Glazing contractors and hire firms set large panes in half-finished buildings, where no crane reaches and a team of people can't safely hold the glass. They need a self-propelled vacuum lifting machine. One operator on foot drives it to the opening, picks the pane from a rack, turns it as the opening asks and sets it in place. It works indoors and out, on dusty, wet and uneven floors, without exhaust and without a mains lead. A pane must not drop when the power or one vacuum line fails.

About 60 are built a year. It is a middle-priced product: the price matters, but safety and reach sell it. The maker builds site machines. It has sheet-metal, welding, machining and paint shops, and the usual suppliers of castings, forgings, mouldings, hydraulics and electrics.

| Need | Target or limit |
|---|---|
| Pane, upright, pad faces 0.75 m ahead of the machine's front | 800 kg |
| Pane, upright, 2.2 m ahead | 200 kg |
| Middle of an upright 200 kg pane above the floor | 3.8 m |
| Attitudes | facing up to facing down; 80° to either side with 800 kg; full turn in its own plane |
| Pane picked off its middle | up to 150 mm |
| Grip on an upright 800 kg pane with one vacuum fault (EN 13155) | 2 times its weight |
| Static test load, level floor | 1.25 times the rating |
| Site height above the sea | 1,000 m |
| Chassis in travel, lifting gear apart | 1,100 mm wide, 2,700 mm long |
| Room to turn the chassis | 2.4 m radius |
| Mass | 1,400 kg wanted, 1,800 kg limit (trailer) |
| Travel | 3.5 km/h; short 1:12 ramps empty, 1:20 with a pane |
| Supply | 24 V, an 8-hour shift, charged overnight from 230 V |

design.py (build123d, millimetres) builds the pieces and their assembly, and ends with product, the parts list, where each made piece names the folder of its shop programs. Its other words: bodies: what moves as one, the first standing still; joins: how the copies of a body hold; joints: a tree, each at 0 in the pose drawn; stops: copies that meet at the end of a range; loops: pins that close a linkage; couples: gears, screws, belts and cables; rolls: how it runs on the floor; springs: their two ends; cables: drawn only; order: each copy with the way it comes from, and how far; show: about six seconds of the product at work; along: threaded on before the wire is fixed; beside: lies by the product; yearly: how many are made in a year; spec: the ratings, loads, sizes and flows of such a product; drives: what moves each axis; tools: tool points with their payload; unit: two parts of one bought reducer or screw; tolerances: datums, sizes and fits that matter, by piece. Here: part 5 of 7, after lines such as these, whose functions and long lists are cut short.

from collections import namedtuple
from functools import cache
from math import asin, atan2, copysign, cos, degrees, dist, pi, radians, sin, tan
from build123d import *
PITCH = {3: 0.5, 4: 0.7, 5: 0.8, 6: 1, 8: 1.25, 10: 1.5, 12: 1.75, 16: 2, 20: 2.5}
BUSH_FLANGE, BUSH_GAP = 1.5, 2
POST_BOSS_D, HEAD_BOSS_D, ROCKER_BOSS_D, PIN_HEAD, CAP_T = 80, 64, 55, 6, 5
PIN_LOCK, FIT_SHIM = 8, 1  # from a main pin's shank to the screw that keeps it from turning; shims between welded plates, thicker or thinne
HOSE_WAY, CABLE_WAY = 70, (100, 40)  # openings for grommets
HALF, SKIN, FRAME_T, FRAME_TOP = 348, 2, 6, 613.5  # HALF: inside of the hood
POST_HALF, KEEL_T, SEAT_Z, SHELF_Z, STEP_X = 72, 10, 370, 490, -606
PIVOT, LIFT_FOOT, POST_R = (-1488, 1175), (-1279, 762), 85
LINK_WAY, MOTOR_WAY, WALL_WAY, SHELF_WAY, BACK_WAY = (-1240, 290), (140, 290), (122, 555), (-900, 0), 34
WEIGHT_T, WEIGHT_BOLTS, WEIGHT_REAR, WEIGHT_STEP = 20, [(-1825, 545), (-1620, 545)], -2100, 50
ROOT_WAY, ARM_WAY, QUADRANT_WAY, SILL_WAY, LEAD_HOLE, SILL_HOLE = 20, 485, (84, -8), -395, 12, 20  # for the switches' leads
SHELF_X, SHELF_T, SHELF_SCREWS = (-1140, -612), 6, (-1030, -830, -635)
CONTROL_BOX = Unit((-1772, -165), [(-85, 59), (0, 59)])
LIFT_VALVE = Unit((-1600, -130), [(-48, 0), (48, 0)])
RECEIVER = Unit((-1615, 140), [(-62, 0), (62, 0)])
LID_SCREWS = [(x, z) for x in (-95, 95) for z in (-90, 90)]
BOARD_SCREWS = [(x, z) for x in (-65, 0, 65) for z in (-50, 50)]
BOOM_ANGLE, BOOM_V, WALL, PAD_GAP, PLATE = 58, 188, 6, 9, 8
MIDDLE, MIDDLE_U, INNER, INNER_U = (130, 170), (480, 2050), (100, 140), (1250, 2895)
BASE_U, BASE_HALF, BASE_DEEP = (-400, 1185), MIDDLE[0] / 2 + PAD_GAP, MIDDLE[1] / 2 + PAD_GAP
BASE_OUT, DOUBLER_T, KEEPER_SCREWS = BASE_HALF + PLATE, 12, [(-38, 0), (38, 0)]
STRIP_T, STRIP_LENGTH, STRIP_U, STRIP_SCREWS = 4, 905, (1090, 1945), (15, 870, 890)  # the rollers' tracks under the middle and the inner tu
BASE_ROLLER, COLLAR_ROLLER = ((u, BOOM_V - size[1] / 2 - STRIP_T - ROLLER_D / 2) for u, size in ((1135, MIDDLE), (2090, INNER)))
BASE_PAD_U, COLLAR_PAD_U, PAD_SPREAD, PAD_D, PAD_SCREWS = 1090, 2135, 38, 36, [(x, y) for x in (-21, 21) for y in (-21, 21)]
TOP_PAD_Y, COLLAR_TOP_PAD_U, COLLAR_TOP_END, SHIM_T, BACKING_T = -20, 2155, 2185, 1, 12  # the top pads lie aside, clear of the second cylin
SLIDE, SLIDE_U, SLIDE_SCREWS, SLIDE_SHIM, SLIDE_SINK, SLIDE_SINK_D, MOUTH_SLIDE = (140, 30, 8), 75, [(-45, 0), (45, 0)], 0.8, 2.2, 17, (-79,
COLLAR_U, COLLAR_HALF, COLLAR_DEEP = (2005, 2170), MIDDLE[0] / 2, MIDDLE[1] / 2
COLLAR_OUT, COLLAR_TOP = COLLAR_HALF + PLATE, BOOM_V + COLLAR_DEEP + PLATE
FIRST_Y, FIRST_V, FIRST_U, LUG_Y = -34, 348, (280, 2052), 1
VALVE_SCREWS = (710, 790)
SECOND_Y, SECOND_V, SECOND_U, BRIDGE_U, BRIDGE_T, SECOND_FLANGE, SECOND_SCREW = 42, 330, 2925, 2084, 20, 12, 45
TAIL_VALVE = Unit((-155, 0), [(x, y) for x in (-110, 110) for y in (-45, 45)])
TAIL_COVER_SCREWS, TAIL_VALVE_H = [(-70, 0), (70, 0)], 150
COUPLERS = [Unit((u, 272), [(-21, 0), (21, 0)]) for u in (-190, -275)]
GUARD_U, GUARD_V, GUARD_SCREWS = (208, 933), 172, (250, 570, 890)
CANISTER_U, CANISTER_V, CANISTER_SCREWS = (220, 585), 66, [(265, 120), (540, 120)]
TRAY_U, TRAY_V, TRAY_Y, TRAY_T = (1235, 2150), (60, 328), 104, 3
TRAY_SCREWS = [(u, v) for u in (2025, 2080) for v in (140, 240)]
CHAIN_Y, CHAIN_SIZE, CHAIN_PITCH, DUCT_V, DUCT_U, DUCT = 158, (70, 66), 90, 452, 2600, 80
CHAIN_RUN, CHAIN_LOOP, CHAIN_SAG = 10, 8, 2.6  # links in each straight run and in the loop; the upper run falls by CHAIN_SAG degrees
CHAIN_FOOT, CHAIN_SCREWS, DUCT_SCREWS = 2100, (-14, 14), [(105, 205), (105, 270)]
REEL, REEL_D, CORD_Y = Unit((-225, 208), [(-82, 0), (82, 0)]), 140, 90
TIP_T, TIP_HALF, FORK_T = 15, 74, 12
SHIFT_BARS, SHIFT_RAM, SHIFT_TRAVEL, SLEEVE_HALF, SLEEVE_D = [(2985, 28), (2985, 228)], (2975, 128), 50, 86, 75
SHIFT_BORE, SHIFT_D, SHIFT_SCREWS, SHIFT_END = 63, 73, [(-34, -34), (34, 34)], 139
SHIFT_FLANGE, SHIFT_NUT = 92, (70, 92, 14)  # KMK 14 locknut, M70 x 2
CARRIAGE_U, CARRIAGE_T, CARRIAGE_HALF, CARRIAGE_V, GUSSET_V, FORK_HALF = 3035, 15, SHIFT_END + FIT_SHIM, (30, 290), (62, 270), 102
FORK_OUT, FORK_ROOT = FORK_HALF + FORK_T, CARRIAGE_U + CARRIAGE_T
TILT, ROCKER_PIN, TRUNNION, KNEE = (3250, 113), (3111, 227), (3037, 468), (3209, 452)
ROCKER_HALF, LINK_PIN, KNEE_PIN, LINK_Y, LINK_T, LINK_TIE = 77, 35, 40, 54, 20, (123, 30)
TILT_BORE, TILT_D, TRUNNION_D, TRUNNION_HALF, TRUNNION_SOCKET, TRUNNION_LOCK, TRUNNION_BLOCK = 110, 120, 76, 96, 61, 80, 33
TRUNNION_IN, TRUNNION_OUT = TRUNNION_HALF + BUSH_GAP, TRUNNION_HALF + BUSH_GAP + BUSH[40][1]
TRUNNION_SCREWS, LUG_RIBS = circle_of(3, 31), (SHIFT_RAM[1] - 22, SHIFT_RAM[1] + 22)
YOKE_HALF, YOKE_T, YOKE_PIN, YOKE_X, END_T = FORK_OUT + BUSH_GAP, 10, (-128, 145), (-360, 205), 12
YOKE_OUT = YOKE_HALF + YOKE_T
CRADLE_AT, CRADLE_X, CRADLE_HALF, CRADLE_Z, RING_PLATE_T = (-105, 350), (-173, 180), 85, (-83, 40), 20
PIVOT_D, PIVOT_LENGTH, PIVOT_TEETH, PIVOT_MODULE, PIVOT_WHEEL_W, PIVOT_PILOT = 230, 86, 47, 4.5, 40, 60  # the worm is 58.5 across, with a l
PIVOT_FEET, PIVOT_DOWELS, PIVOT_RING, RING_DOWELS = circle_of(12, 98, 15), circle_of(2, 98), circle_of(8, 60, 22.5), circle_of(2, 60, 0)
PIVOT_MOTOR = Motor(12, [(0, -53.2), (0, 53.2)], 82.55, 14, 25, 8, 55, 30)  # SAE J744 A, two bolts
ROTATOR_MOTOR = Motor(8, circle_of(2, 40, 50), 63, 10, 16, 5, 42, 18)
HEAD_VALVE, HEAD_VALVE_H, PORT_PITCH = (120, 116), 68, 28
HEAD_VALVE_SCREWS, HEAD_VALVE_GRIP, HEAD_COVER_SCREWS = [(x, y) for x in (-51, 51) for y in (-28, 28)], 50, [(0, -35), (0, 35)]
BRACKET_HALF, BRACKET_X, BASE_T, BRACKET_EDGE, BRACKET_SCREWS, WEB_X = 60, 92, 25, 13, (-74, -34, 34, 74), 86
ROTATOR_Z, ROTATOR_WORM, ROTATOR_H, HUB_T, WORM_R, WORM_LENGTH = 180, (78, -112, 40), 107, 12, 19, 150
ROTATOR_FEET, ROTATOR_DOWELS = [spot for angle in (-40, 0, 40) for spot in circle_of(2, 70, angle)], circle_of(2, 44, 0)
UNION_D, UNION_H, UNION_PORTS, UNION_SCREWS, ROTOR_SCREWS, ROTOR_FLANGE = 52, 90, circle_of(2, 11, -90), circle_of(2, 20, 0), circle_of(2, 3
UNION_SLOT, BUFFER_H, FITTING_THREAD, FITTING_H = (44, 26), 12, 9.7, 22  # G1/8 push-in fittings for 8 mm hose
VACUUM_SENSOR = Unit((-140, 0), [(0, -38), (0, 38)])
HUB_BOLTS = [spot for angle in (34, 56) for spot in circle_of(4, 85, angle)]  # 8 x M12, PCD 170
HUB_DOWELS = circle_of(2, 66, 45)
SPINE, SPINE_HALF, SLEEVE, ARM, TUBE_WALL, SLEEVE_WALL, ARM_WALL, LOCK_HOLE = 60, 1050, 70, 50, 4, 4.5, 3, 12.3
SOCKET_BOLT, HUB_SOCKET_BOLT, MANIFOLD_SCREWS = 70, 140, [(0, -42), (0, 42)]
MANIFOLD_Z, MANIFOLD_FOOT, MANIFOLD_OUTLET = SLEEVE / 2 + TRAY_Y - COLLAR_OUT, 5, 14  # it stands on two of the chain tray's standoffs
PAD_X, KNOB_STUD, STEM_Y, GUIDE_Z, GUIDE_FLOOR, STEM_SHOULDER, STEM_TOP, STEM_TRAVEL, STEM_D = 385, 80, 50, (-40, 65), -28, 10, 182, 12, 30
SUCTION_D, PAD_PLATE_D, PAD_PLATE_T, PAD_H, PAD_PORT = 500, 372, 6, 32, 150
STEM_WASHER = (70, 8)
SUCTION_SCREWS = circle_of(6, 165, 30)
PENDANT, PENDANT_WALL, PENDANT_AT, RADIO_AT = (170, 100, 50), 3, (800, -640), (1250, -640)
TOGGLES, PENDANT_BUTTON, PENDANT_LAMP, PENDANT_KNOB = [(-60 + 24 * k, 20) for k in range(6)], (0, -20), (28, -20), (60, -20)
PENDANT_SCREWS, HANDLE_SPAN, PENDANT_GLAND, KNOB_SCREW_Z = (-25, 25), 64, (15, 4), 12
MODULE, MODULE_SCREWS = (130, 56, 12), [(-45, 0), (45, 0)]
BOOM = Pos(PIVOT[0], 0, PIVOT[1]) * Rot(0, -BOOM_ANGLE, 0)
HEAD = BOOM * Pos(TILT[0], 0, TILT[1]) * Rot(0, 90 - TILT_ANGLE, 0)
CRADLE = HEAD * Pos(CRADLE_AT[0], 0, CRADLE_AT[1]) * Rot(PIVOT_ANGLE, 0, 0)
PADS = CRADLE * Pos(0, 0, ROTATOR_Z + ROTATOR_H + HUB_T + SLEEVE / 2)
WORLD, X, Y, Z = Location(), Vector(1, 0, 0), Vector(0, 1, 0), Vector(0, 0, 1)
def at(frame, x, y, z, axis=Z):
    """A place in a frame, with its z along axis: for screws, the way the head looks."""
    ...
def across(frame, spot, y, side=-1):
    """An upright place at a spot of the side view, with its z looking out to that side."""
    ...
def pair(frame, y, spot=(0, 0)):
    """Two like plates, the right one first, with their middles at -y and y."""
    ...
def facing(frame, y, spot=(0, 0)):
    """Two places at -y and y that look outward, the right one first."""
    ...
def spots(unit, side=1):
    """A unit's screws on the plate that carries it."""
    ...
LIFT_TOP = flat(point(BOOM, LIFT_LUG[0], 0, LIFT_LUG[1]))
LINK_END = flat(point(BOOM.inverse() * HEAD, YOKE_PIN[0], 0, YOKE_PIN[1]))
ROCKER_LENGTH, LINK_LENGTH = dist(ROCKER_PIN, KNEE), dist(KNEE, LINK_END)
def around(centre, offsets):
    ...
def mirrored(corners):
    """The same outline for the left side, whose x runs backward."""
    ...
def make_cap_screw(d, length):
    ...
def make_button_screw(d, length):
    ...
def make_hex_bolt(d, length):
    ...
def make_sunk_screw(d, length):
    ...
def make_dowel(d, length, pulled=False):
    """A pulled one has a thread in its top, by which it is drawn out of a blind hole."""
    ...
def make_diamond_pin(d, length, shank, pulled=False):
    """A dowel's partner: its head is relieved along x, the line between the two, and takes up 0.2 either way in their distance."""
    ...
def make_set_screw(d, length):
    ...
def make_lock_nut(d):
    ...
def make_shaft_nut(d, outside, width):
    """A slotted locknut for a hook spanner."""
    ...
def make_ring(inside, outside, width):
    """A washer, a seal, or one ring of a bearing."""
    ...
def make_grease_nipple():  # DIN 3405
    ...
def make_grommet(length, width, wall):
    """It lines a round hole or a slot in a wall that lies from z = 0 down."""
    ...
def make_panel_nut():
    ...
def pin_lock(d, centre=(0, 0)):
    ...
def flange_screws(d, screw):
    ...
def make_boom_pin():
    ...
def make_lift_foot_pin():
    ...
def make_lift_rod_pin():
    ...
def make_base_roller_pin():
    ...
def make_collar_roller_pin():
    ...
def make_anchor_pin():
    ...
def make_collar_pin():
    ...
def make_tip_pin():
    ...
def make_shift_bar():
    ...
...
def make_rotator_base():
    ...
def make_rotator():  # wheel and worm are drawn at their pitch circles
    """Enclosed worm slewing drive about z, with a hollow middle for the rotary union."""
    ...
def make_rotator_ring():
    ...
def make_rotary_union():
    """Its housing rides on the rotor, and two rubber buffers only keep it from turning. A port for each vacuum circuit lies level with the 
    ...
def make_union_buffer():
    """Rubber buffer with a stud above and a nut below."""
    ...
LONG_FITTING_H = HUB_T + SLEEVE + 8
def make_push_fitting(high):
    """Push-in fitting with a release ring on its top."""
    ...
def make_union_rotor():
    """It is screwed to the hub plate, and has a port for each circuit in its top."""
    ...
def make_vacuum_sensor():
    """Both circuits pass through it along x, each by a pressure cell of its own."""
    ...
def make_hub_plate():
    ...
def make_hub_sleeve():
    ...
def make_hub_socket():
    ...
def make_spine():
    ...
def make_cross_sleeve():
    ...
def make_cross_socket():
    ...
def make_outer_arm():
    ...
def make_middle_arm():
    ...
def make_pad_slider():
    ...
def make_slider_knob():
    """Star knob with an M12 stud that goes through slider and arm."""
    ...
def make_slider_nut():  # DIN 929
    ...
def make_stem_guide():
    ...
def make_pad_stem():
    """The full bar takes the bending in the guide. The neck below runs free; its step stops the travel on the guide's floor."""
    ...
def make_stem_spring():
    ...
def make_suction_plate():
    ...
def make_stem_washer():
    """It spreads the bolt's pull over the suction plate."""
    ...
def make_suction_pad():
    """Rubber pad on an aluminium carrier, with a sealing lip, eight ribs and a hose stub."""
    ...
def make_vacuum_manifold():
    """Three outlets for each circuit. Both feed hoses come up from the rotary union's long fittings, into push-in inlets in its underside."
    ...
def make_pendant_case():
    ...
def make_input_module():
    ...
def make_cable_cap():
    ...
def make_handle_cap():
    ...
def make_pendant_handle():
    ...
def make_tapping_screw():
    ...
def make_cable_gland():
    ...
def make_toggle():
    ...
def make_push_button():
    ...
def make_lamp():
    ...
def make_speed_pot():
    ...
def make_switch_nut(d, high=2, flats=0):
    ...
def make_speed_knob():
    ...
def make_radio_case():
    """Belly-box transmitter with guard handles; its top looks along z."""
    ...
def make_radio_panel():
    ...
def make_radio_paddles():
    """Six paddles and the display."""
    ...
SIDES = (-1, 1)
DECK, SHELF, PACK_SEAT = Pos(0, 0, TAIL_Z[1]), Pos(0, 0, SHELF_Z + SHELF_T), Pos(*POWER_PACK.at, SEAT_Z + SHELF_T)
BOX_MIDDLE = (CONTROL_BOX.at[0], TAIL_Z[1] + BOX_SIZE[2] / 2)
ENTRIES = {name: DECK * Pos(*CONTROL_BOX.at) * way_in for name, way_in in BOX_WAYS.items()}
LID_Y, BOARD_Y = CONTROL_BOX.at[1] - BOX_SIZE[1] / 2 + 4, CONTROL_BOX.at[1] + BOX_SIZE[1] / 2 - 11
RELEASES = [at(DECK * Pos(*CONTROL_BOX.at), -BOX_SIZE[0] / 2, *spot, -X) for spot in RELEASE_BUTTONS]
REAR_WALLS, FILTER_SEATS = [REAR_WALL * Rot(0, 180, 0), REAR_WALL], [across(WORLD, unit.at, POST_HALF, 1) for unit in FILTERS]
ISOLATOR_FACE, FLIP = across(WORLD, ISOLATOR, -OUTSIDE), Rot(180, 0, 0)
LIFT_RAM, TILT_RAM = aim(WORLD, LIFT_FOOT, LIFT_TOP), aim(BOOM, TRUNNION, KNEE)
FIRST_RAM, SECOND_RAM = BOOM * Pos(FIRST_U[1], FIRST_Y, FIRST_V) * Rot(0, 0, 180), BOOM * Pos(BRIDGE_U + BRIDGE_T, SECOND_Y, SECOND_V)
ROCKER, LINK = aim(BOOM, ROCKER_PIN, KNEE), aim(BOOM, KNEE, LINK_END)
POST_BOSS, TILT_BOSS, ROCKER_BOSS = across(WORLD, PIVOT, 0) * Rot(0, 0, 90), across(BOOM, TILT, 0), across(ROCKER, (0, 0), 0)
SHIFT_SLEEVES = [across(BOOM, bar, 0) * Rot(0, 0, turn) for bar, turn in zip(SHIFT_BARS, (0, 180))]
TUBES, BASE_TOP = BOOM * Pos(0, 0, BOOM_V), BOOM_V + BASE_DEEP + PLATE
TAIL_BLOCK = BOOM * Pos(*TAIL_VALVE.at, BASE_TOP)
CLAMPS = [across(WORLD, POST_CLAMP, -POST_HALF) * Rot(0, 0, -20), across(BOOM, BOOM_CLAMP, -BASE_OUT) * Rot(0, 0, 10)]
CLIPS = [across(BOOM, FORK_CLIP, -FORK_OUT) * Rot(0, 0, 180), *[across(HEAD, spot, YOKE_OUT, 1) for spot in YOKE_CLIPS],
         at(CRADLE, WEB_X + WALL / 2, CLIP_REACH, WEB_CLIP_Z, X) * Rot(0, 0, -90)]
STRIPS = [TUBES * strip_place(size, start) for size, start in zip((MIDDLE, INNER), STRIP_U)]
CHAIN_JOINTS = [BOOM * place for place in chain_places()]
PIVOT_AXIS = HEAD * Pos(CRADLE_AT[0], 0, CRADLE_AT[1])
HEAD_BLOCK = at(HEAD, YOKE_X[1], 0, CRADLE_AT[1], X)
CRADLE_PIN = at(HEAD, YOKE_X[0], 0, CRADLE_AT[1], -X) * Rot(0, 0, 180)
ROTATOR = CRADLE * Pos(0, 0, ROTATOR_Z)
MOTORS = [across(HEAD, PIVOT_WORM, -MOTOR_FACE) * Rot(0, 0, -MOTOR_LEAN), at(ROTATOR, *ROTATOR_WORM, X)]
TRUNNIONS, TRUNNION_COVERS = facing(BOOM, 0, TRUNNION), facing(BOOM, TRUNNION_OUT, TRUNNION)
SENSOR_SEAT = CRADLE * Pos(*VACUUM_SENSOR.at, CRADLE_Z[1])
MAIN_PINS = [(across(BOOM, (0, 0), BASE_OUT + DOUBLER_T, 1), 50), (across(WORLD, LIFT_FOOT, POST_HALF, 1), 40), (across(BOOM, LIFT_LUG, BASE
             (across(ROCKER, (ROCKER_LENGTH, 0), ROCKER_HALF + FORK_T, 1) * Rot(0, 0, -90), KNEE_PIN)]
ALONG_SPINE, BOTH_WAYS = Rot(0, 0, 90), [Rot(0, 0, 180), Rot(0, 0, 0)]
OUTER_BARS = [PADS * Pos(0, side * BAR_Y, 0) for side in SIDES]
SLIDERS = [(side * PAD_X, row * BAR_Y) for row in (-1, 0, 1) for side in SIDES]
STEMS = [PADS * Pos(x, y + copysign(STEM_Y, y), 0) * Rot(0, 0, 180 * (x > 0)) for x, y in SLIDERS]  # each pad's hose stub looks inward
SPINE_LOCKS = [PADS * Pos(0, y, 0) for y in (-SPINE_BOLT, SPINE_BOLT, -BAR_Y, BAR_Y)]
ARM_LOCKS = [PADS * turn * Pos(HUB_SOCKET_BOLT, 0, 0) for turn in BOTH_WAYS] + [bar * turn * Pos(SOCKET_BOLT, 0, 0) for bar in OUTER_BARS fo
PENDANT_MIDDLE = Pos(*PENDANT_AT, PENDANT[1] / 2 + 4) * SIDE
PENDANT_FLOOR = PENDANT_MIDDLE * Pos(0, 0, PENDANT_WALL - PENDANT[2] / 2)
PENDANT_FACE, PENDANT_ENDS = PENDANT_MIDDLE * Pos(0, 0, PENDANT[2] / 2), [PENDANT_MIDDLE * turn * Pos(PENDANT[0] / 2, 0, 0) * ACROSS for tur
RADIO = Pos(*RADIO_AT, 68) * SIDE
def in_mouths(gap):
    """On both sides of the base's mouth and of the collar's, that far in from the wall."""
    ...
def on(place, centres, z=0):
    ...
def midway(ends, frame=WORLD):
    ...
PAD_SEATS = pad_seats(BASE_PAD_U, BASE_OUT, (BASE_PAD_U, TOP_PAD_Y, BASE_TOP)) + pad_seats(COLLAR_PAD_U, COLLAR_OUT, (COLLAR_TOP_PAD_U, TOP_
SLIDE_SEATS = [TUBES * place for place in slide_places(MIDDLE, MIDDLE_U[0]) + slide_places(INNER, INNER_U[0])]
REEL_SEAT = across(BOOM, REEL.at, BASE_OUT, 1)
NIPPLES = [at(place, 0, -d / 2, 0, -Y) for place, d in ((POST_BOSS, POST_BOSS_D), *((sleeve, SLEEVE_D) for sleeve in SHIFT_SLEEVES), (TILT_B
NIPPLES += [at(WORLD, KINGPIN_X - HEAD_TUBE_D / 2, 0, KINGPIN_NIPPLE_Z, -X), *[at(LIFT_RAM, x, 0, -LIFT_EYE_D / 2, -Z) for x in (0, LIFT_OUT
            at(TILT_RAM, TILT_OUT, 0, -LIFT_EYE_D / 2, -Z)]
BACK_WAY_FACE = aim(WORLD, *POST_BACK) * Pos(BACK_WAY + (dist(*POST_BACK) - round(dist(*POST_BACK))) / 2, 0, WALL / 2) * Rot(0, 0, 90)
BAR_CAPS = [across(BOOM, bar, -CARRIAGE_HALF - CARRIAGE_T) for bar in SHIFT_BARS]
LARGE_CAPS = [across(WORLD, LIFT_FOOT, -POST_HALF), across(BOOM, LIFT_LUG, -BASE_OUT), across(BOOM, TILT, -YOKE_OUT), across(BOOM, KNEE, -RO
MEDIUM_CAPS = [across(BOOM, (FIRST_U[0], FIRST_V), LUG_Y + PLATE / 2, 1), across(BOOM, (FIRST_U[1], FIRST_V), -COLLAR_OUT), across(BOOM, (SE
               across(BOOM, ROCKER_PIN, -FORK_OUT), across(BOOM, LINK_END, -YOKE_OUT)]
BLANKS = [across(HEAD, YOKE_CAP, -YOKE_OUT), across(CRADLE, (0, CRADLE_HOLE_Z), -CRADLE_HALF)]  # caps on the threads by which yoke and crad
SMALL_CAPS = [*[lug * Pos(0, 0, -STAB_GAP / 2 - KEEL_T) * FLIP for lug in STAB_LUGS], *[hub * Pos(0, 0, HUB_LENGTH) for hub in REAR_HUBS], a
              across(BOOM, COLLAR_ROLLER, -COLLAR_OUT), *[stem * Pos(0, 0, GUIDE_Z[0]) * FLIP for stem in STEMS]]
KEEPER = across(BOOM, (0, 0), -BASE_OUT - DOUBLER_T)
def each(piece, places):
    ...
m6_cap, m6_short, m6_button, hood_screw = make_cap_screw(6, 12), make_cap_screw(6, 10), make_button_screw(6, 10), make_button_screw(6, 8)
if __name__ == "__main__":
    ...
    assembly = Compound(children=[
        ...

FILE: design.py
        *each(make_grommet(HOSE_WAY, HOSE_WAY, 3), [wall * Pos(*WALL_WAY, 1.5) for wall in REAR_WALLS]),  # Wall grommet
        BACK_WAY_FACE * make_grommet(*CABLE_WAY, WALL),  # Post grommet-1
        *each(make_box_gland(), [entry for name, entry in ENTRIES.items() if name != "pendant"]),  # Box gland
        ENTRIES["pendant"] * make_pendant_socket(),  # Pendant socket-1
        DECK * Pos(*LIFT_VALVE.at) * make_lift_valve(),  # Lift valve block-1
        DECK * Pos(*RECEIVER.at) * make_radio_receiver(),  # Radio receiver-1
        DECK * Pos(*CONTROL_BOX.at) * make_control_box(),  # Control box-1
        *each(make_release_button(), RELEASES),  # Release button
        *each(make_panel_nut(), [place * FLIP * Pos(0, 0, BOX_WALL) for place in RELEASES]),  # Panel nut
        *each(m6_cap, on(DECK, spots(CONTROL_BOX) + spots(LIFT_VALVE) + spots(RECEIVER), FOOT)),  # Deck screw
        across(WORLD, BOX_MIDDLE, BOARD_Y) * make_control_board(),  # Control board-1
        *each(make_cap_screw(3, 8), on(across(WORLD, BOX_MIDDLE, BOARD_Y), BOARD_SCREWS, 1.6)),  # Board screw
        across(WORLD, BOX_MIDDLE, LID_Y) * make_control_lid(),  # Control lid-1
        *each(make_button_screw(5, 12), on(across(WORLD, BOX_MIDDLE, LID_Y), LID_SCREWS, 4)),  # Lid screw
        across(WORLD, BOX_MIDDLE, LID_Y - 4) * make_keypad(),  # Keypad-1

        across(BOOM, (0, 0), -BASE_HALF - PLATE / 2) * make_right_base_side(),  # Right base side-1
        across(BOOM, (0, 0), BASE_HALF + PLATE / 2) * make_left_base_side(),  # Left base side-1
        BOOM * Pos(0, 0, BASE_TOP - PLATE) * make_base_top(),  # Base top-1
        TUBES * Pos(sum(BASE_BOTTOM_U) / 2, 0, -BASE_DEEP - WALL / 2) * make_base_bottom(),  # Base bottom-1
        at(BOOM, BASE_U[0] + 12, 0, BASE_TOP - PLATE - 77, X) * make_base_end(),  # Base end-1
        *each(make_pivot_doubler(), facing(BOOM, BASE_OUT)),  # Pivot doubler
        across(BOOM, (FIRST_U[0], FIRST_V), LUG_Y) * make_anchor_lug(),  # Anchor lug-1
        MAIN_PINS[0][0] * make_boom_pin(),  # Boom pin-1
        KEEPER * make_pin_keeper(),  # Pin keeper-1
        *each(make_button_screw(8, 16), on(KEEPER, KEEPER_SCREWS, CAP_T)),  # Keeper screw
        LIFT_RAM * make_lift_barrel(),  # Lift barrel-1
        LIFT_RAM * make_lift_rod(),  # Lift rod-1
        MAIN_PINS[1][0] * make_lift_foot_pin(),  # Lift foot pin-1
        MAIN_PINS[2][0] * make_lift_rod_pin(),  # Lift rod pin-1
        across(BOOM, BASE_ROLLER, 0) * make_base_roller(),  # Base roller-1
        across(BOOM, BASE_ROLLER, BASE_OUT, 1) * make_base_roller_pin(),  # Base roller pin-1
        across(BOOM, COLLAR_ROLLER, 0) * make_collar_roller(),  # Collar roller-1
        across(BOOM, COLLAR_ROLLER, COLLAR_OUT, 1) * make_collar_roller_pin(),  # Collar roller pin-1
        *each(make_roller_bush(), facing(BOOM, BASE_HALF - BUSH_GAP, BASE_ROLLER) + facing(BOOM, COLLAR_HALF - BUSH_GAP, COLLAR_ROLLER)),  # Roller bush
        *each(make_base_pad(), PAD_SEATS[:5]),  # Base wear pad
        *each(make_collar_pad(), PAD_SEATS[5:]),  # Collar wear pad
        *each(make_pad_plate(), PAD_SEATS),  # Wear pad plate
        *each(make_button_screw(8, 20), [place for seat in PAD_SEATS for place in on(seat, PAD_SCREWS, BACKING_T)]),  # Wear pad screw
        *each(make_pad_shim(), [seat * Pos(0, 0, -SHIM_T) for seat in PAD_SEATS]),  # Pad shim
        *each(make_grease_nipple(), [seat * Pos(0, 0, BACKING_T) for seat in PAD_SEATS] + NIPPLES),  # Grease nipple
        TAIL_BLOCK * make_tail_valve(),  # Telescope valve block-1
        *each(m6_cap, on(TAIL_BLOCK, TAIL_VALVE.screws, FOOT + 1)),  # Tail valve screw
        TAIL_BLOCK * make_tail_cover(),  # Tail cover-1
        *each(m6_button, on(TAIL_BLOCK, around((0, 25), TAIL_COVER_SCREWS), TAIL_VALVE_H + SKIN)),  # Cover screw
        *each(make_hydraulic_coupler(), [across(BOOM, unit.at, -BASE_OUT) for unit in COUPLERS]),  # Hydraulic coupler
        *each(m6_cap, [across(BOOM, spot, -BASE_OUT - FOOT) for unit in COUPLERS for spot in spots(unit)]),  # Coupler screw
        across(BOOM, (0, GUARD_V), -BASE_OUT) * make_hose_guard(),  # Hose guard-1
        *each(m6_button, [across(BOOM, (u, GUARD_V), -BASE_OUT - SKIN) for u in GUARD_SCREWS]),  # Guard screw
        across(BOOM, (0, 0), -BASE_OUT) * make_canister(),  # Handbook tube-1
        *each(m6_cap, [across(BOOM, spot, -BASE_OUT - FOOT) for spot in CANISTER_SCREWS]),  # Handbook tube screw
        REEL_SEAT * make_boom_sensor(),  # Boom sensor-1
        *each(m6_cap, on(REEL_SEAT, REEL.screws, FOOT)),  # Reel screw
        *each(make_hose_clamp(), CLAMPS),  # Hose clamp
        *each(make_hose_clip(), CLIPS),  # Hose clip
        *each(m6_button, [clamp * Pos(0, 0, SKIN) for clamp in CLAMPS + CLIPS]),  # Clamp screw

        TUBES * make_middle_tube(),  # Middle tube-1
        TUBES * make_inner_tube(),  # Inner tube-1
        STRIPS[0] * make_middle_strip(),  # Middle strip-1
        STRIPS[1] * make_inner_strip(),  # Inner strip-1
        *each(m6_button, [strip * Pos(x, 0, STRIP_T) for strip in STRIPS for x in STRIP_SCREWS]),  # Strip screw
        at(TUBES, MIDDLE_U[0] + 3, 0, 0, X) * make_middle_tail_plate(),  # Middle tail plate-1
        at(TUBES, INNER_U[0] + 3, 0, 0, X) * make_inner_tail_plate(),  # Inner tail plate-1
        *each(make_slide_shim(), SLIDE_SEATS),  # Slide shim
        *each(make_tail_slide(), [seat * Pos(0, 0, SLIDE_SHIM) for seat in SLIDE_SEATS]),  # Tail slide
        *each(make_sunk_screw(6, 12), [place for seat in SLIDE_SEATS for place in on(seat, SLIDE_SCREWS, SLIDE_SHIM + SLIDE[2] - SLIDE_SINK)]),  # Slide screw
        *each(make_collar_packer(), in_mouths(-WALL / 2)[2:]),  # Collar packer
        *each(make_mouth_shim(), in_mouths(SLIDE_SHIM / 2)),  # Mouth shim
        *each(make_mouth_slide(), in_mouths(SLIDE_SHIM + SLIDE[2] / 2)),  # Mouth slide
        across(BOOM, (0, 0), -COLLAR_HALF - PLATE / 2) * make_right_collar_side(),  # Right collar side-1
        across(BOOM, (0, 0), COLLAR_HALF + PLATE / 2) * make_left_collar_side(),  # Left collar side-1
        TUBES * Pos(0, 0, COLLAR_DEEP) * make_collar_top(),  # Collar top-1
        TUBES * Pos((COLLAR_U[0] + MIDDLE_U[1]) / 2, 0, -COLLAR_DEEP - PLATE / 2) * make_collar_bottom(),  # Collar bottom-1
        across(BOOM, (FIRST_U[1], FIRST_V), LUG_Y) * make_collar_lug(),  # Collar lug-1
        at(BOOM, BRIDGE_U, SECOND_Y, SECOND_V, X) * make_collar_bridge(),  # Collar bridge-1
        FIRST_RAM * make_first_barrel(),  # First telescope barrel-1
        FIRST_RAM * make_first_rod(),  # First telescope rod-1
        FIRST_RAM * make_holding_valve(),  # Holding valve-1
        *each(make_cap_screw(6, 45), [FIRST_RAM * Pos(x, 0, 75) for x in VALVE_SCREWS]),  # Holding valve screw
        across(BOOM, (FIRST_U[0], FIRST_V), -BASE_OUT) * make_anchor_pin(),  # Anchor pin-1
        across(BOOM, (FIRST_U[1], FIRST_V), LUG_Y + PLATE / 2, 1) * make_collar_pin(),  # Collar pin-1
        SECOND_RAM * make_second_barrel(),  # Second telescope barrel-1
        SECOND_RAM * make_second_rod(),  # Second telescope rod-1
        *each(make_cap_screw(12, 30), [at(SECOND_RAM, SECOND_FLANGE, side * SECOND_SCREW, 0, X) for side in SIDES]),  # Barrel screw
        across(BOOM, (SECOND_U, SECOND_V), TIP_HALF, 1) * make_tip_pin(),  # Tip pin-1
        BOOM * make_chain_tray(),  # Chain tray-1
        *each(make_tray_standoff(), [across(BOOM, spot, COLLAR_OUT, 1) for spot in TRAY_SCREWS]),  # Tray standoff
        *each(make_cap_screw(6, 40), [across(BOOM, spot, TRAY_Y + TRAY_T, 1) for spot in TRAY_SCREWS]),  # Tray screw
        CHAIN_JOINTS[0] * make_lower_chain(),  # Lower chain-1
        *each(make_chain_link(), CHAIN_JOINTS[CHAIN_RUN:CHAIN_RUN + CHAIN_LOOP]),  # Chain link
        CHAIN_JOINTS[CHAIN_RUN + CHAIN_LOOP] * make_upper_chain(),  # Upper chain-1
        *each(m6_cap, [at(BOOM, CHAIN_FOOT, CHAIN_Y + y, TRAY_V[1] - TRAY_T, -Z) for y in CHAIN_SCREWS]),  # Chain screw
        BOOM * Pos(0, CHAIN_Y, DUCT_V) * make_chain_duct(),  # Chain duct-1
        at(BOOM, INNER_U[1], 0, 0, X) * make_duct_post(),  # Duct post-1
        *each(make_cap_screw(8, 20), [at(BOOM, INNER_U[1] - WALL, *spot, -X) for spot in DUCT_SCREWS]),  # Duct screw
        *each(make_button_screw(8, 12), facing(BOOM * Pos(0, CHAIN_Y, 0), DUCT / 2, CHAIN_END)),  # Chain end screw

        at(BOOM, INNER_U[1], 0, 0, X) * make_tip_flange(),  # Tip flange-1
        *each(make_tip_cheek(), pair(BOOM, TIP_HALF - FORK_T / 2)),  # Tip cheek
        *each(make_shift_sleeve(), SHIFT_SLEEVES),  # Shift sleeve
        *each(make_boom_bush(), [place for bar in SHIFT_BARS for place in facing(BOOM, SLEEVE_HALF, bar)]),  # Boom bush
        across(BOOM, SHIFT_RAM, 0, 1) * Rot(0, 0, 90) * make_shift_barrel(),  # Shift barrel-1
        across(BOOM, SHIFT_RAM, 0, 1) * make_shift_rod(),  # Shift rod-1
        across(BOOM, SHIFT_RAM, -TIP_HALF) * make_shaft_nut(*SHIFT_NUT),  # Shift barrel nut-1
        *each(make_button_screw(8, 20), on(across(BOOM, SHIFT_RAM, TIP_HALF + PLATE, 1), mirrored(SHIFT_SCREWS))),  # Shift barrel screw
        *each(make_cap_screw(12, 35), facing(BOOM, CARRIAGE_HALF + CARRIAGE_T, SHIFT_RAM)),  # Shift rod screw
        *each(make_ring(13, 24, FIT_SHIM), facing(BOOM, SHIFT_END, SHIFT_RAM)),  # Shift shim
        *each(make_shift_bar(), [across(BOOM, bar, CARRIAGE_HALF + CARRIAGE_T, 1) for bar in SHIFT_BARS]),  # Shift bar
        at(BOOM, CARRIAGE_U, 0, 0, X) * make_carriage_plate(),  # Carriage plate-1
        *each(make_carriage_lug(), pair(BOOM, CARRIAGE_HALF + CARRIAGE_T / 2)),  # Carriage lug
        *each(make_carriage_fork(), pair(BOOM, FORK_HALF + FORK_T / 2)),  # Carriage fork
        *each(make_carriage_gusset(), [BOOM * Pos(FORK_ROOT, side * FORK_OUT, v) * Rot(90 - 90 * side, 0, 0) for side in SIDES for v in GUSSET_V]),  # Carriage gusset
        *each(make_lug_rib(), [BOOM * Pos(SHIFT_RAM[0], side * (CARRIAGE_HALF + CARRIAGE_T), v) * Rot(90 - 90 * side, 0, 0) for side in SIDES for v in LUG_RIBS]),  # Lug rib
        TILT_BOSS * make_tilt_boss(),  # Tilt boss-1
        *each(make_head_bush(), facing(BOOM, FORK_OUT, TILT)),  # Head bush
        MAIN_PINS[3][0] * make_tilt_pin(),  # Tilt pin-1
        TILT_RAM * make_tilt_barrel(),  # Tilt barrel-1
        TILT_RAM * make_tilt_rod(),  # Tilt rod-1
        *each(make_trunnion_boss(), TRUNNIONS),  # Trunnion boss
        *each(make_trunnion_pin(), facing(TILT_RAM, 0)),  # Trunnion pin
        *each(make_cap_screw(8, 65), [TILT_RAM * Pos(0, side * TRUNNION_LOCK, TRUNNION_BLOCK) for side in SIDES]),  # Journal screw
        *each(make_trunnion_cover(), TRUNNION_COVERS),  # Trunnion cover
        *each(make_button_screw(6, 16), [place for cover in TRUNNION_COVERS for place in on(cover, TRUNNION_SCREWS, WALL)]),  # Trunnion screw
        *each(make_rocker_plate(), pair(ROCKER, ROCKER_HALF + FORK_T / 2)),  # Rocker plate
        ROCKER_BOSS * make_rocker_boss(),  # Rocker boss-1
        *each(make_link_bush(), facing(ROCKER, FORK_HALF - BUSH_GAP) + facing(LINK, LINK_Y + LINK_T, (LINK_LENGTH, 0))),  # Link bush
        *each(make_knee_bush(), facing(LINK, LINK_Y + LINK_T)),  # Knee bush
        across(BOOM, ROCKER_PIN, FORK_OUT, 1) * make_rocker_pin(),  # Rocker pin-1
        MAIN_PINS[4][0] * make_knee_pin(),  # Knee pin-1
        *each(make_tilt_link(), pair(LINK, LINK_Y + LINK_T / 2)),  # Tilt link
        across(LINK, LINK_TIE, 0) * make_link_tie(),  # Link tie-1
        *each(make_hex_bolt(12, 40), facing(LINK, LINK_Y + LINK_T, LINK_TIE)),  # Tie bolt
        *each(make_link_boss(), facing(BOOM, LINK_Y + LINK_T + BUSH_GAP, LINK_END)),  # Link boss
        across(BOOM, LINK_END, YOKE_OUT, 1) * make_link_pin(),  # Link pin-1

        *each(make_yoke_side(), pair(HEAD, YOKE_HALF + YOKE_T / 2)),  # Yoke side
        HEAD * Pos(0, 0, YOKE_FLOOR_Z) * make_yoke_floor(),  # Yoke floor-1
        midway(BELLY, HEAD) * make_yoke_belly(),  # Yoke belly-1
        at(HEAD, YOKE_X[0], 0, CRADLE_AT[1], X) * make_yoke_pin_end(),  # Yoke pin end-1
        HEAD_BLOCK * make_yoke_drive_end(),  # Yoke drive end-1
        CRADLE_PIN * make_cradle_pin(),  # Cradle pin-1
        *each(make_cap_screw(8, 16), on(CRADLE_PIN, flange_screws(40, 8), PLATE)),  # Cradle pin screw
        PIVOT_AXIS * make_pivot_drive(),  # Pivot drive-1
        CRADLE * make_pivot_ring(),  # Pivot ring-1

        *each(make_cap_screw(12, 30), on(HEAD_BLOCK, PIVOT_FEET)),  # Pivot drive screw
        HEAD_BLOCK * Pos(*PIVOT_DOWELS[0], -30) * make_dowel(12, 30, pulled=True),  # Pivot dowel-1
        HEAD_BLOCK * Pos(*PIVOT_DOWELS[1]) * Rot(180, 0, 90) * make_diamond_pin(12, 30, END_T, pulled=True),  # Pivot diamond pin-1
        *each(make_cap_screw(16, 100), on(at(CRADLE, RING_BACK, 0, 0, X), PIVOT_RING)),  # Pivot ring screw
        at(CRADLE, CRADLE_X[1], *RING_DOWELS[0], X) * make_dowel(12, 40),  # Ring dowel-1
        at(CRADLE, CRADLE_X[1], *RING_DOWELS[1], X) * make_diamond_pin(12, 40, RING_PLATE_T),  # Ring diamond pin-1
        MOTORS[0] * make_motor_adapter(),  # Motor adapter-1
        MOTORS[0] * make_orbital_motor(),  # Orbital motor-1
        MOTORS[0] * make_motor_shaft(),  # Motor shaft-1
        MOTORS[0] * make_pivot_worm(),  # Pivot worm-1
        *each(make_cap_screw(12, 55), on(MOTORS[0], PIVOT_MOTOR.screws, PIVOT_MOTOR.flange)),  # Motor screw
        MOTORS[0] * make_pivot_valve(),  # Pivot holding valve-1
        *each(make_banjo_bolt(), [at(MOTORS[0], x + PIVOT_VALVE_T, y, z, X) for x, y, z in MOTOR_PORTS]),  # Banjo bolt
        MOTORS[1] * make_rotator_motor(),  # Rotator motor-1
        MOTORS[1] * make_rotator_shaft(),  # Rotator motor shaft-1
        MOTORS[1] * make_rotator_worm(),  # Rotator worm-1
        *each(make_cap_screw(8, 25), on(MOTORS[1], ROTATOR_MOTOR.screws, ROTATOR_MOTOR.flange)),  # Rotator motor screw
        HEAD_BLOCK * make_head_valve(),  # Head valve block-1
        *each(make_cap_screw(6, 60), on(HEAD_BLOCK, HEAD_VALVE_SCREWS, HEAD_VALVE_GRIP)),  # Head valve screw
        HEAD_BLOCK * make_head_guard(),  # Head guard-1
        *each(m6_button, on(HEAD_BLOCK, HEAD_COVER_SCREWS, HEAD_VALVE_H + SKIN)),  # Cover screw
        CRADLE * make_cradle_channel(),  # Cradle channel-1
        CRADLE * Pos(sum(CRADLE_X) / 2, 0, CRADLE_Z[0] + WALL) * make_cradle_floor(),  # Cradle floor-1
        at(CRADLE, CRADLE_X[0], 0, 0, X) * make_cradle_pin_end(),  # Cradle pin end-1
        at(CRADLE, CRADLE_X[1], 0, 0, X) * make_cradle_drive_end(),  # Cradle drive end-1
        at(CRADLE, CRADLE_BOSS_X, 0, 0, -X) * make_cradle_boss(),  # Cradle boss-1
        at(CRADLE, CRADLE_BOSS_X, 0, 0, -X) * make_head_bush(),  # Head bush
        *each(make_head_bush(), facing(BOOM, -TRUNNION_IN, TRUNNION)[::-1] + facing(WORLD, LIFT_EYES[0], LIFT_FOOT) + facing(WORLD, LIFT_EYES[1], LIFT_TOP) + facing(LINK, LINK_Y - BUSH_GAP)),  # Head bush
        *each(make_rotator_bracket(), pair(ROTATOR, BRACKET_HALF + YOKE_T / 2)),  # Rotator bracket
        *each(make_bracket_web(), [at(CRADLE, side * WEB_X, 0, 0, X) for side in SIDES]),  # Bracket web
        *each(make_bracket_shim(), pair(ROTATOR, BRACKET_HALF - FIT_SHIM / 2)),  # Bracket shim
        ROTATOR * make_rotator_base(),  # Rotator base-1
        *each(make_cap_screw(12, 30), [across(ROTATOR, spot, side * (BRACKET_HALF + YOKE_T), side) for side in SIDES for spot in BRACKET_HOLES]),  # Bracket screw
        *each(make_dowel(12, 30, pulled=True), facing(ROTATOR, BRACKET_HALF + YOKE_T - 30, (0, -BRACKET_EDGE))),  # Bracket dowel
        ROTATOR * make_rotator(),  # Rotator-1
        ROTATOR * make_rotator_ring(),  # Rotator ring-1
        *each(make_cap_screw(12, 45), [place * FLIP for place in on(ROTATOR, ROTATOR_FEET, -BASE_T)]),  # Rotator screw
        ROTATOR * Pos(*ROTATOR_DOWELS[0], -BASE_T) * make_dowel(10, 40),  # Rotator dowel-1
        ROTATOR * Pos(*ROTATOR_DOWELS[1], -BASE_T) * make_diamond_pin(10, 40, BASE_T),  # Rotator diamond pin-1
        ROTATOR * make_rotary_union(),  # Rotary union-1
        ROTATOR * make_union_rotor(),  # Union rotor-1
        *each(make_union_buffer(), on(ROTATOR, UNION_SCREWS)),  # Union buffer
        *each(make_push_fitting(FITTING_H), [place * FLIP for place in on(ROTATOR, UNION_PORTS, -BASE_T)]),  # Union fitting
        *each(make_push_fitting(LONG_FITTING_H), on(ROTATOR, UNION_PORTS, ROTATOR_H)),  # Rotor fitting
        *each(make_cap_screw(5, 30), [place * FLIP for place in on(ROTATOR, UNION_SCREWS, -BASE_T)]),  # Union screw
        *each(make_cap_screw(5, 16), [place * FLIP for place in on(ROTATOR, ROTOR_SCREWS, ROTATOR_H - ROTOR_FLANGE)]),  # Rotor screw
        SENSOR_SEAT * make_vacuum_sensor(),  # Vacuum sensor-1
        *each(m6_short, on(SENSOR_SEAT, VACUUM_SENSOR.screws, FOOT)),  # Sensor screw

        ROTATOR * Pos(0, 0, ROTATOR_H) * make_hub_plate(),  # Hub plate-1
        ROTATOR * Pos(*HUB_DOWELS[0], ROTATOR_H - HUB_T) * make_dowel(10, 2 * HUB_T),  # Hub dowel-1
        ROTATOR * Pos(*HUB_DOWELS[1], ROTATOR_H + HUB_T) * Rot(0, 0, 45) * FLIP * make_diamond_pin(10, 2 * HUB_T, HUB_T),  # Hub diamond pin-1
        *each(make_cap_screw(12, 30), on(ROTATOR, HUB_BOLTS, ROTATOR_H + HUB_T)),  # Hub screw
        PADS * ALONG_SPINE * make_hub_sleeve(),  # Hub sleeve-1
        *each(make_hub_socket(), [PADS * turn for turn in BOTH_WAYS]),  # Hub socket
        PADS * ALONG_SPINE * make_spine(),  # Spine-1
        *each(make_cross_sleeve(), [bar * ALONG_SPINE for bar in OUTER_BARS]),  # Cross sleeve
        *each(make_cross_socket(), [bar * turn for bar in OUTER_BARS for turn in BOTH_WAYS]),  # Cross socket
        *each(make_outer_arm(), [bar * turn for bar in OUTER_BARS for turn in BOTH_WAYS]),  # Outer arm
        *each(make_middle_arm(), [PADS * turn for turn in BOTH_WAYS]),  # Middle arm
        *each(make_hex_bolt(12, 90), [lock * Pos(0, 0, SLEEVE / 2) for lock in SPINE_LOCKS]),  # Spine bolt
        *each(make_lock_nut(12), [lock * FLIP * Pos(0, 0, SLEEVE / 2) for lock in SPINE_LOCKS]),  # Spine nut
        *each(make_hex_bolt(12, 80), [lock * Pos(0, 0, SPINE / 2) for lock in ARM_LOCKS]),  # Arm bolt
        *each(make_lock_nut(12), [lock * FLIP * Pos(0, 0, SPINE / 2) for lock in ARM_LOCKS]),  # Arm nut
        *each(make_pad_slider(), on(PADS, SLIDERS)),  # Pad slider
        *each(make_slider_knob(), [slider * FLIP for slider in on(PADS, SLIDERS, -SPINE / 2)]),  # Slider knob
        *each(make_slider_nut(), on(PADS, SLIDERS, SPINE / 2)),  # Slider nut
        *each(make_stem_guide(), STEMS),  # Stem guide
        *each(make_stem_spring(), [stem * Pos(0, 0, GUIDE_FLOOR) for stem in STEMS]),  # Stem spring
        *each(make_pad_stem(), STEMS),  # Pad stem
        *each(make_suction_plate(), [stem * Pos(0, 0, STEM_TOP) for stem in STEMS]),  # Suction plate
        *each(make_stem_washer(), [stem * Pos(0, 0, STEM_TOP + PAD_PLATE_T) for stem in STEMS]),  # Stem washer
        *each(make_hex_bolt(12, 35), [stem * Pos(0, 0, STEM_TOP + PAD_PLATE_T + STEM_WASHER[1]) for stem in STEMS]),  # Stem bolt
        *each(make_suction_pad(), [stem * Pos(0, 0, STEM_TOP + PAD_PLATE_T) for stem in STEMS]),  # Suction pad
        *each(make_cap_screw(8, 20), [place * FLIP for stem in STEMS for place in on(stem, SUCTION_SCREWS, STEM_TOP)]),  # Suction screw
        *each(make_tray_standoff(), on(PADS, MANIFOLD_SCREWS, SLEEVE / 2)),  # Tray standoff
        PADS * Pos(0, 0, MANIFOLD_Z) * make_vacuum_manifold(),  # Vacuum manifold-1
        *each(make_cap_screw(6, 40), on(PADS, MANIFOLD_SCREWS, MANIFOLD_Z + MANIFOLD_FOOT)),  # Manifold screw

        *each(make_bar_cap(), BAR_CAPS),  # Bar cap
        *each(make_large_cap(), LARGE_CAPS),  # Large cap
        *each(make_medium_cap(), MEDIUM_CAPS),  # Medium cap
        *each(make_small_cap(), SMALL_CAPS + BLANKS),  # Small cap
        *each(make_button_screw(10, 12), [place * Pos(0, 0, CAP_T) for place in BLANKS]),  # Blanking screw
        *each(make_button_screw(10, 20), [place * Pos(0, 0, CAP_T) for place in (*BAR_CAPS, *LARGE_CAPS, *MEDIUM_CAPS, *SMALL_CAPS, KEEPER)]),  # Cap screw with thread lock
        *each(make_button_screw(6, 12), [place * Pos(*pin_lock(d), PIN_HEAD) for place, d in MAIN_PINS]),  # Pin lock screw

        PENDANT_MIDDLE * make_pendant_case(),  # Pendant case-1
        PENDANT_ENDS[0] * make_cable_cap(),  # Pendant cable cap-1
        PENDANT_ENDS[1] * make_handle_cap(),  # Pendant handle cap-1
        *each(make_tapping_screw(), [at(end, x, -PENDANT[2] / 2, -6, -Y) for end in PENDANT_ENDS for x in PENDANT_SCREWS]),  # Pendant screw
        PENDANT_ENDS[0] * Pos(*PENDANT_GLAND, 8) * make_cable_gland(),  # Pendant gland-1
        PENDANT_ENDS[0] * Pos(*PENDANT_GLAND, 1) * make_switch_nut(12, 4),  # Gland nut-1
        PENDANT_FLOOR * make_input_module(),  # Input module-1
        *each(make_cap_screw(3, 10), [at(PENDANT_FLOOR, x, y, -PENDANT_WALL, -Z) for x, y in MODULE_SCREWS]),  # Module screw
        PENDANT_ENDS[1] * Pos(0, 4, 8) * make_pendant_handle(),  # Pendant handle-1
        *each(make_cap_screw(4, 16), [at(PENDANT_ENDS[1], side * HANDLE_SPAN / 2, 4, 0, -Z) for side in SIDES]),  # Handle screw
        *each(make_toggle(), on(PENDANT_FACE, TOGGLES)),  # Axis toggle
        PENDANT_FACE * Pos(*PENDANT_BUTTON) * make_push_button(),  # Pendant switch-1
        PENDANT_FACE * Pos(*PENDANT_LAMP, -PENDANT_WALL - 1) * make_lamp(),  # Pendant lamp-1
        PENDANT_FACE * Pos(*PENDANT_KNOB) * make_speed_pot(),  # Speed potentiometer-1
        *each(make_switch_nut(6), on(PENDANT_FACE, TOGGLES)),  # Toggle nut
        *each(make_switch_nut(7), on(PENDANT_FACE, [PENDANT_BUTTON, PENDANT_KNOB])),  # Bush nut
        PENDANT_FACE * Pos(*PENDANT_KNOB) * make_speed_knob(),  # Speed knob-1
        at(PENDANT_FACE * Pos(*PENDANT_KNOB), 11, 0, KNOB_SCREW_Z, X) * make_set_screw(4, 8),  # Knob screw-1
        RADIO * make_radio_case(),  # Radio transmitter-1
        RADIO * make_radio_panel(),  # Radio panel-1
        RADIO * make_radio_paddles(),  # Radio paddles-1
    ])

# ---------------------------------------------------------------- product

ORANGE, BLUE, BLACK, GREY, ZINC, CHROME = "#ef8f1f paint", "#22368c paint", "#1b1d22 paint", "#a9aca8 paint", "zinc steel", "chrome"
S355, S235, DC01, ALLOY, BRONZE, NYLON = "structural steel S355", "mild steel S235", "steel DC01", "alloy steel 42CrMo4", "phosphor bronze", "PA6"
ACETAL, SHEET_ALUMINIUM, WEAR_STEEL, S690 = "acetal (POM)", "aluminium 5052-H32", "wear steel 450 HB", "structural steel S690"


def made(material, finish, names):
    return {name: {"folder": name.lower().replace(" ", "_"), "material": material, "finish": finish} for name in names.split(", ")}


def standard(size, names, finish=ZINC):
    return {name: {"bought": size, "finish": finish} for name in names.split(", ")}


def bought(name, finish, grams, *threads, material="steel"):
    return {"bought": name, "finish": finish, "material": material, "grams": grams, **({"threads": list(threads)} if threads else {})}


def thread(d, start, end, male=False, pitch=None):
    return {"male": male, "d": d, "pitch": pitch or PITCH[d], "from": list(start), "to": list(end)}


def barrel_thread(length=30):
    return thread(22, (0, 0, 0), (0, 0, -length), True, 1.5)


def pipe_thread(x=0, y=0, z=0, male=True):
    return thread(13.5, (x, y, z), (x, y, z - (10 if male else 12)), male, 1.41)


def fitting_thread(start, end, male=False):
    return thread(FITTING_THREAD, start, end, male, 0.907)


def eye_thread(x):
    return thread(6, (x, 0, -LIFT_EYE_D / 2), (x, 0, 8 - LIFT_EYE_D / 2))


LIFT_CYLINDER = "hydraulic cylinder 100/55 x 550, 150 bar, with counterbalance valve and two gauge ports"
FIRST_CYLINDER = "hydraulic cylinder 50/35 x 800, 150 bar, with eyes and valve pad"
SECOND_CYLINDER = "hydraulic cylinder 50/30 x 800, 150 bar, with front flange and holding valve"
SHIFT_CYLINDER = "through-rod hydraulic cylinder 63/25 x 100, 150 bar, with flange and threaded nose"
TILT_CYLINDER = "trunnion hydraulic cylinder 110/40 x 350, 150 bar, with holding valve"
TRANSAXLE = "transaxle gear motor 24 V 2000 W, 30:1, differential, 20 N m brake, Hall encoder, axle load 2500 kg"
STEERING_GEAR = "worm gear motor 24 V 250 W, 600:1, hollow shaft 40, with potentiometer"
ORBITAL_MOTOR, SMALL_MOTOR = "orbital hydraulic motor 160 cm3, SAE A flange, 150 bar, 325 N m", "orbital hydraulic motor 32 cm3, two-bolt flange, 120 bar, 52 N m"
WORM_RATIOS, UNION = {"pivot": PIVOT_TEETH, "rotate": 73}, "rotary union for vacuum, two passages, G1/8 ports, on its own bearings"
PIVOT_DRIVE = "slewing drive, self-locking hourglass worm gearbox 47:1, module 4.5, 3.5 kN m, 5.3 for a short time, holding 20 kN m, with SAE A motor adapter and absolute encoder"
ROTATOR_DRIVE = "slewing drive 7 inch, self-locking worm gearbox 73:1, 1.5 kN m, holding 10 kN m"
FRONT_WHEEL, REAR_WHEEL = "wheel 18 x 8.50-8, 10 ply turf tyre, PCD 100", "wheel 16 x 6.50-8, 10 ply turf tyre, 750 kg at 6 km/h, PCD 100"
PLUNGER, SHACKLE, ENCLOSURE = "index plunger M16, pin 10, with spring", "bow shackle 1 t with screw pin", "die-cast enclosure 210 x 200 x 100, IP65"
HINGE, LATCH, CHAIN = "surface hinge 44 x 48, four M5", "quarter-turn latch with wing handle and detent", "energy chain 66 x 70, pitch 90"
TRANSMITTER, TAPERED = "radio transmitter with six paddles and display", "tapered roller bearing 32010, 50 x 80 x 20"

pieces = {
    **made(S355, ORANGE, "Floor, Battery tray, Battery cleat, Pack seat, Post front, Post back, Keel back, Post apron, Post boss, Side frame, Bulkhead, Bulkhead rail, Rear wall, Cross tube, Upright socket, Socket boss, Axle cheek, Bumper, Nose rail, Tow lug, Hoop, "
           "Tail floor, Head tube, Stabiliser lug, Stabiliser root, Stabiliser arm, Wheel cheek, Wheel bridge, Fork crown, Fork leg, Rear axle, Right base side, Left base side, Base top, "
           "Base bottom, Base end, Pivot doubler, Anchor lug, Right collar side, Left collar side, Collar top, Collar bottom, Collar lug, Collar bridge, Tip flange, Tip cheek, Shift sleeve, "
           "Carriage plate, Carriage lug, Carriage fork, Carriage gusset, Lug rib, Tilt boss, Rocker plate, Rocker boss, Tilt link, Link boss, Yoke side, Yoke floor, Yoke pin end, Yoke drive end, Cradle channel, Cradle pin end, "
           "Cradle drive end, Cradle boss, Rotator bracket, Rotator base, Hub plate, Hub sleeve, Hub socket, Wheel stub, Trunnion boss, Yoke belly, Cradle floor, Bracket web, Collar packer, Switch packer"),
    **made(S355, GREY, "Tail deck, Tail wall, Quadrant"),
    **made(S690, ORANGE, "Keel plate"),
    **made(S235, GREY, "Weight A, Weight B, Weight C, Weight D, Weight E, Tail weight"),
    **made(S355, ZINC, "Middle tube, Inner tube, Spine, Cross sleeve, Cross socket, Outer arm, Middle arm, Wear pad plate, Pin keeper, Bar cap, Large cap, Medium cap, Small cap, "
           "Rear hub, Hub spacer, Tray standoff, Link tie, Middle tail plate, Inner tail plate, Trunnion cover, Kingpin spacer, Stem washer"),
    **made(WEAR_STEEL, "blackened steel", "Middle strip, Inner strip"),
    **made(SHEET_ALUMINIUM, "aluminium", "Shelf"),
    **made(SHEET_ALUMINIUM, BLACK, "Chain tray"),
    **made(DC01, ZINC, "Battery strap"),
    **made(S355, BLACK, "Pad slider, Stem guide, Chain duct, Duct post"),
    **made(DC01, BLUE, "Roof, Nose ridge, Right shoulder, Left shoulder, Nose face, Right nose side, Left nose side, Right panel, Left panel, Door"),
    **made(DC01, ORANGE, "Post box, Post box back, Post box front, Steering cover"),
    **made(DC01, BLACK, "Tail cover, Head guard, Dash plate"),
    **made("stainless steel 304", "stainless steel", "Hose guard, Pad shim, Slide shim, Mouth shim, Axle shim, Bracket shim, Stem spring"),
    **made(ALLOY, ZINC, "Boom pin, Lift foot pin, Lift rod pin, Base roller pin, Collar roller pin, Anchor pin, Collar pin, Tip pin, Tilt pin, Rocker pin, Knee pin, Link pin, "
           "Stabiliser pin, Trunnion pin, Cradle pin, Base roller, Collar roller, Pad stem"),
    **made(ALLOY, CHROME, "Shift bar"),
    **made(BRONZE, "bronze", "Boom bush, Head bush, Link bush, Knee bush, Roller bush"),
    **made(NYLON, "white plastic", "Base wear pad, Collar wear pad, Stabiliser wheel"),
    **made(ACETAL, "white plastic", "Tail slide, Mouth slide"),
    **made("aluminium 6061-T6", "#30313c paint", "Suction plate"),
    **made("aluminium 6063-T6", "aluminium", "Pendant case"),
    **made("PA12", "black plastic", "Pendant cable cap, Pendant handle cap"),
    **made("acrylic", "#2a2a2e plastic", "Sight window"),
    **made("FR4", "green", "Control board"),
    # Screws that go into tapped metal are set with thread lock, save those that touch the acrylic window.
    # Those of pivot drive, rotator and brackets are of class 10.9, on faces that are left bare of paint.
    **standard("ISO7380 M5x8", "Hinge screw"),
    **standard("ISO7380 M5x12", "Dash screw, Lid screw, Panel earth screw"),
    **standard("ISO7380 M6x8", "Side screw, Window screw, Hoop screw, Face screw, Shelf earth screw"),
    **standard("ISO7380 M6x10", "Cover screw, Guard screw, Clamp screw, Strip screw"),
    **standard("ISO7380 M6x12", "Pin lock screw"),
    **standard("ISO7380 M6x16", "Pane screw, Trunnion screw"),
    **standard("ISO10642 M6x12", "Slide screw"),
    **standard("ISO7380 M8x12", "Chain end screw"),
    **standard("ISO7380 M8x16", "Keeper screw"),
    **standard("ISO7380 M8x20", "Wear pad screw, Shift barrel screw"),
    **standard("ISO7380 M10x12", "Blanking screw"),
    **standard("ISO7380 M10x20", "Cap screw with thread lock"),
    **standard("ISO4762 M3x8", "Board screw"),
    **standard("ISO4762 M3x10", "Module screw"),
    **standard("ISO4762 M4x16", "Handle screw"),
    **standard("ISO4762 M4x20", "Switch screw"),
    **standard("ISO4762 M5x16", "Rotor screw"),
    **standard("ISO4762 M5x30", "Union screw"),
    **standard("ISO4762 M6x10", "Floor screw, Unit screw, Pack screw, Strap screw, Sensor screw"),
    **standard("ISO4762 M6x12", "Cam screw, Deck screw, Tail valve screw, Handbook tube screw, Chain screw, Filter screw, Reel screw, Coupler screw"),
    **standard("ISO4762 M6x16", "Shelf screw"),
    **standard("ISO4762 M6x40", "Tray screw, Manifold screw"),
    **standard("ISO4762 M6x45", "Holding valve screw"),
    **standard("ISO4762 M6x60", "Head valve screw"),
    **standard("ISO4762 M8x12", "Stop screw"),
    **standard("ISO4762 M8x16", "Cradle pin screw"),
    **standard("ISO4762 M8x20", "Duct screw, Suction screw"),
    **standard("ISO4762 M8x25", "Rotator motor screw"),
    **standard("ISO4762 M8x65", "Steering gear screw, Journal screw"),
    **standard("ISO4762 M12x30", "Bracket screw", "blackened steel"),
    **standard("ISO4762 M12x30", "Barrel screw, Pivot drive screw, Hub screw"),
    **standard("ISO4762 M12x35", "Shift rod screw", "blackened steel"),
    **standard("ISO4762 M12x45", "Rotator screw"),
    **standard("ISO4762 M12x55", "Motor screw"),
    **standard("ISO4762 M16x100", "Pivot ring screw"),
    **standard("ISO2338 10x40", "Rotator dowel", "steel"),
    **standard("ISO2338 10x24", "Hub dowel", "steel"),
    **standard("ISO2338 12x40", "Ring dowel", "steel"),
    **standard("ISO4017 M10x80", "Steering bolt"),
    **standard("ISO4017 M12x80", "Arm bolt"),
    **standard("ISO4017 M12x90", "Spine bolt"),
    **standard("ISO4017 M12x20", "Wheel bolt"),
    **standard("ISO4017 M12x25", "Axle bolt"),
    **standard("ISO4017 M12x35", "Stem bolt"),
    **standard("ISO4017 M12x70", "Stabiliser bolt"),
    **standard("ISO4017 M12x40", "Tie bolt"),
    **standard("ROD M20x250", "Weight bolt"),
    **standard("ISO4026 M4x8", "Knob screw"),
    **standard("ISO7089 M6", "Pane washer, Earth washer"),
    **standard("ISO7040 M5", "Dash nut, Earth nut"),
    **standard("ISO7040 M10", "Steering nut"),
    **standard("ISO7040 M12", "Stabiliser nut, Spine nut, Arm nut"),
    **standard("ISO7040 M20", "Weight nut"),
    **standard("BEARING 6205", "Hub bearing inner, Hub bearing outer", "steel"),
    **standard("TAPPING 2.9x13", "Pendant screw"),
    **standard("GLAND M12", "Pendant gland", "black plastic"),
    **standard("LED 5", "Pendant lamp", "orange plastic"),
    "Weight hanger": {**made(S355, GREY, "Weight hanger")["Weight hanger"], "threads": [thread(20, (x, z, -WEIGHT_T / 2), (x, z, WEIGHT_T / 2)) for x, z in WEIGHT_BOLTS]},
    "Kingpin": {**made(S355, ORANGE, "Kingpin")["Kingpin"], "threads": [thread(45, (0, 0, KINGPIN_THREAD[1]), (0, 0, KINGPIN_THREAD[0]), True, 1.5)]},
    "Grease nipple": bought("flush grease nipple DIN 3405 M6", ZINC, 2, thread(6, (0, 0, 0), (0, 0, -5.5), True)),
    **{name: bought(f"rubber grommet for an opening of {opening} in a wall of {wall}", "black rubber", grams, material="rubber EPDM") for name, opening, wall, grams in (
        ("Keel grommet", HOSE_WAY, KEEL_T, 14), ("Shelf grommet", HOSE_WAY, SHELF_T, 11), ("Wall grommet", HOSE_WAY, 3, 8), ("Post grommet", "100 x 40", WALL, 12),
        ("Sill grommet", SILL_HOLE, FRAME_T, 3), ("Arm grommet", LEAD_HOLE, SLEEVE_WALL, 1))},
    "Load sensor": bought("pressure transducer 0 to 250 bar, 24 V, 1/4 NPT, IP67, for the overload cut-out", "stainless steel", 70, pipe_thread()),
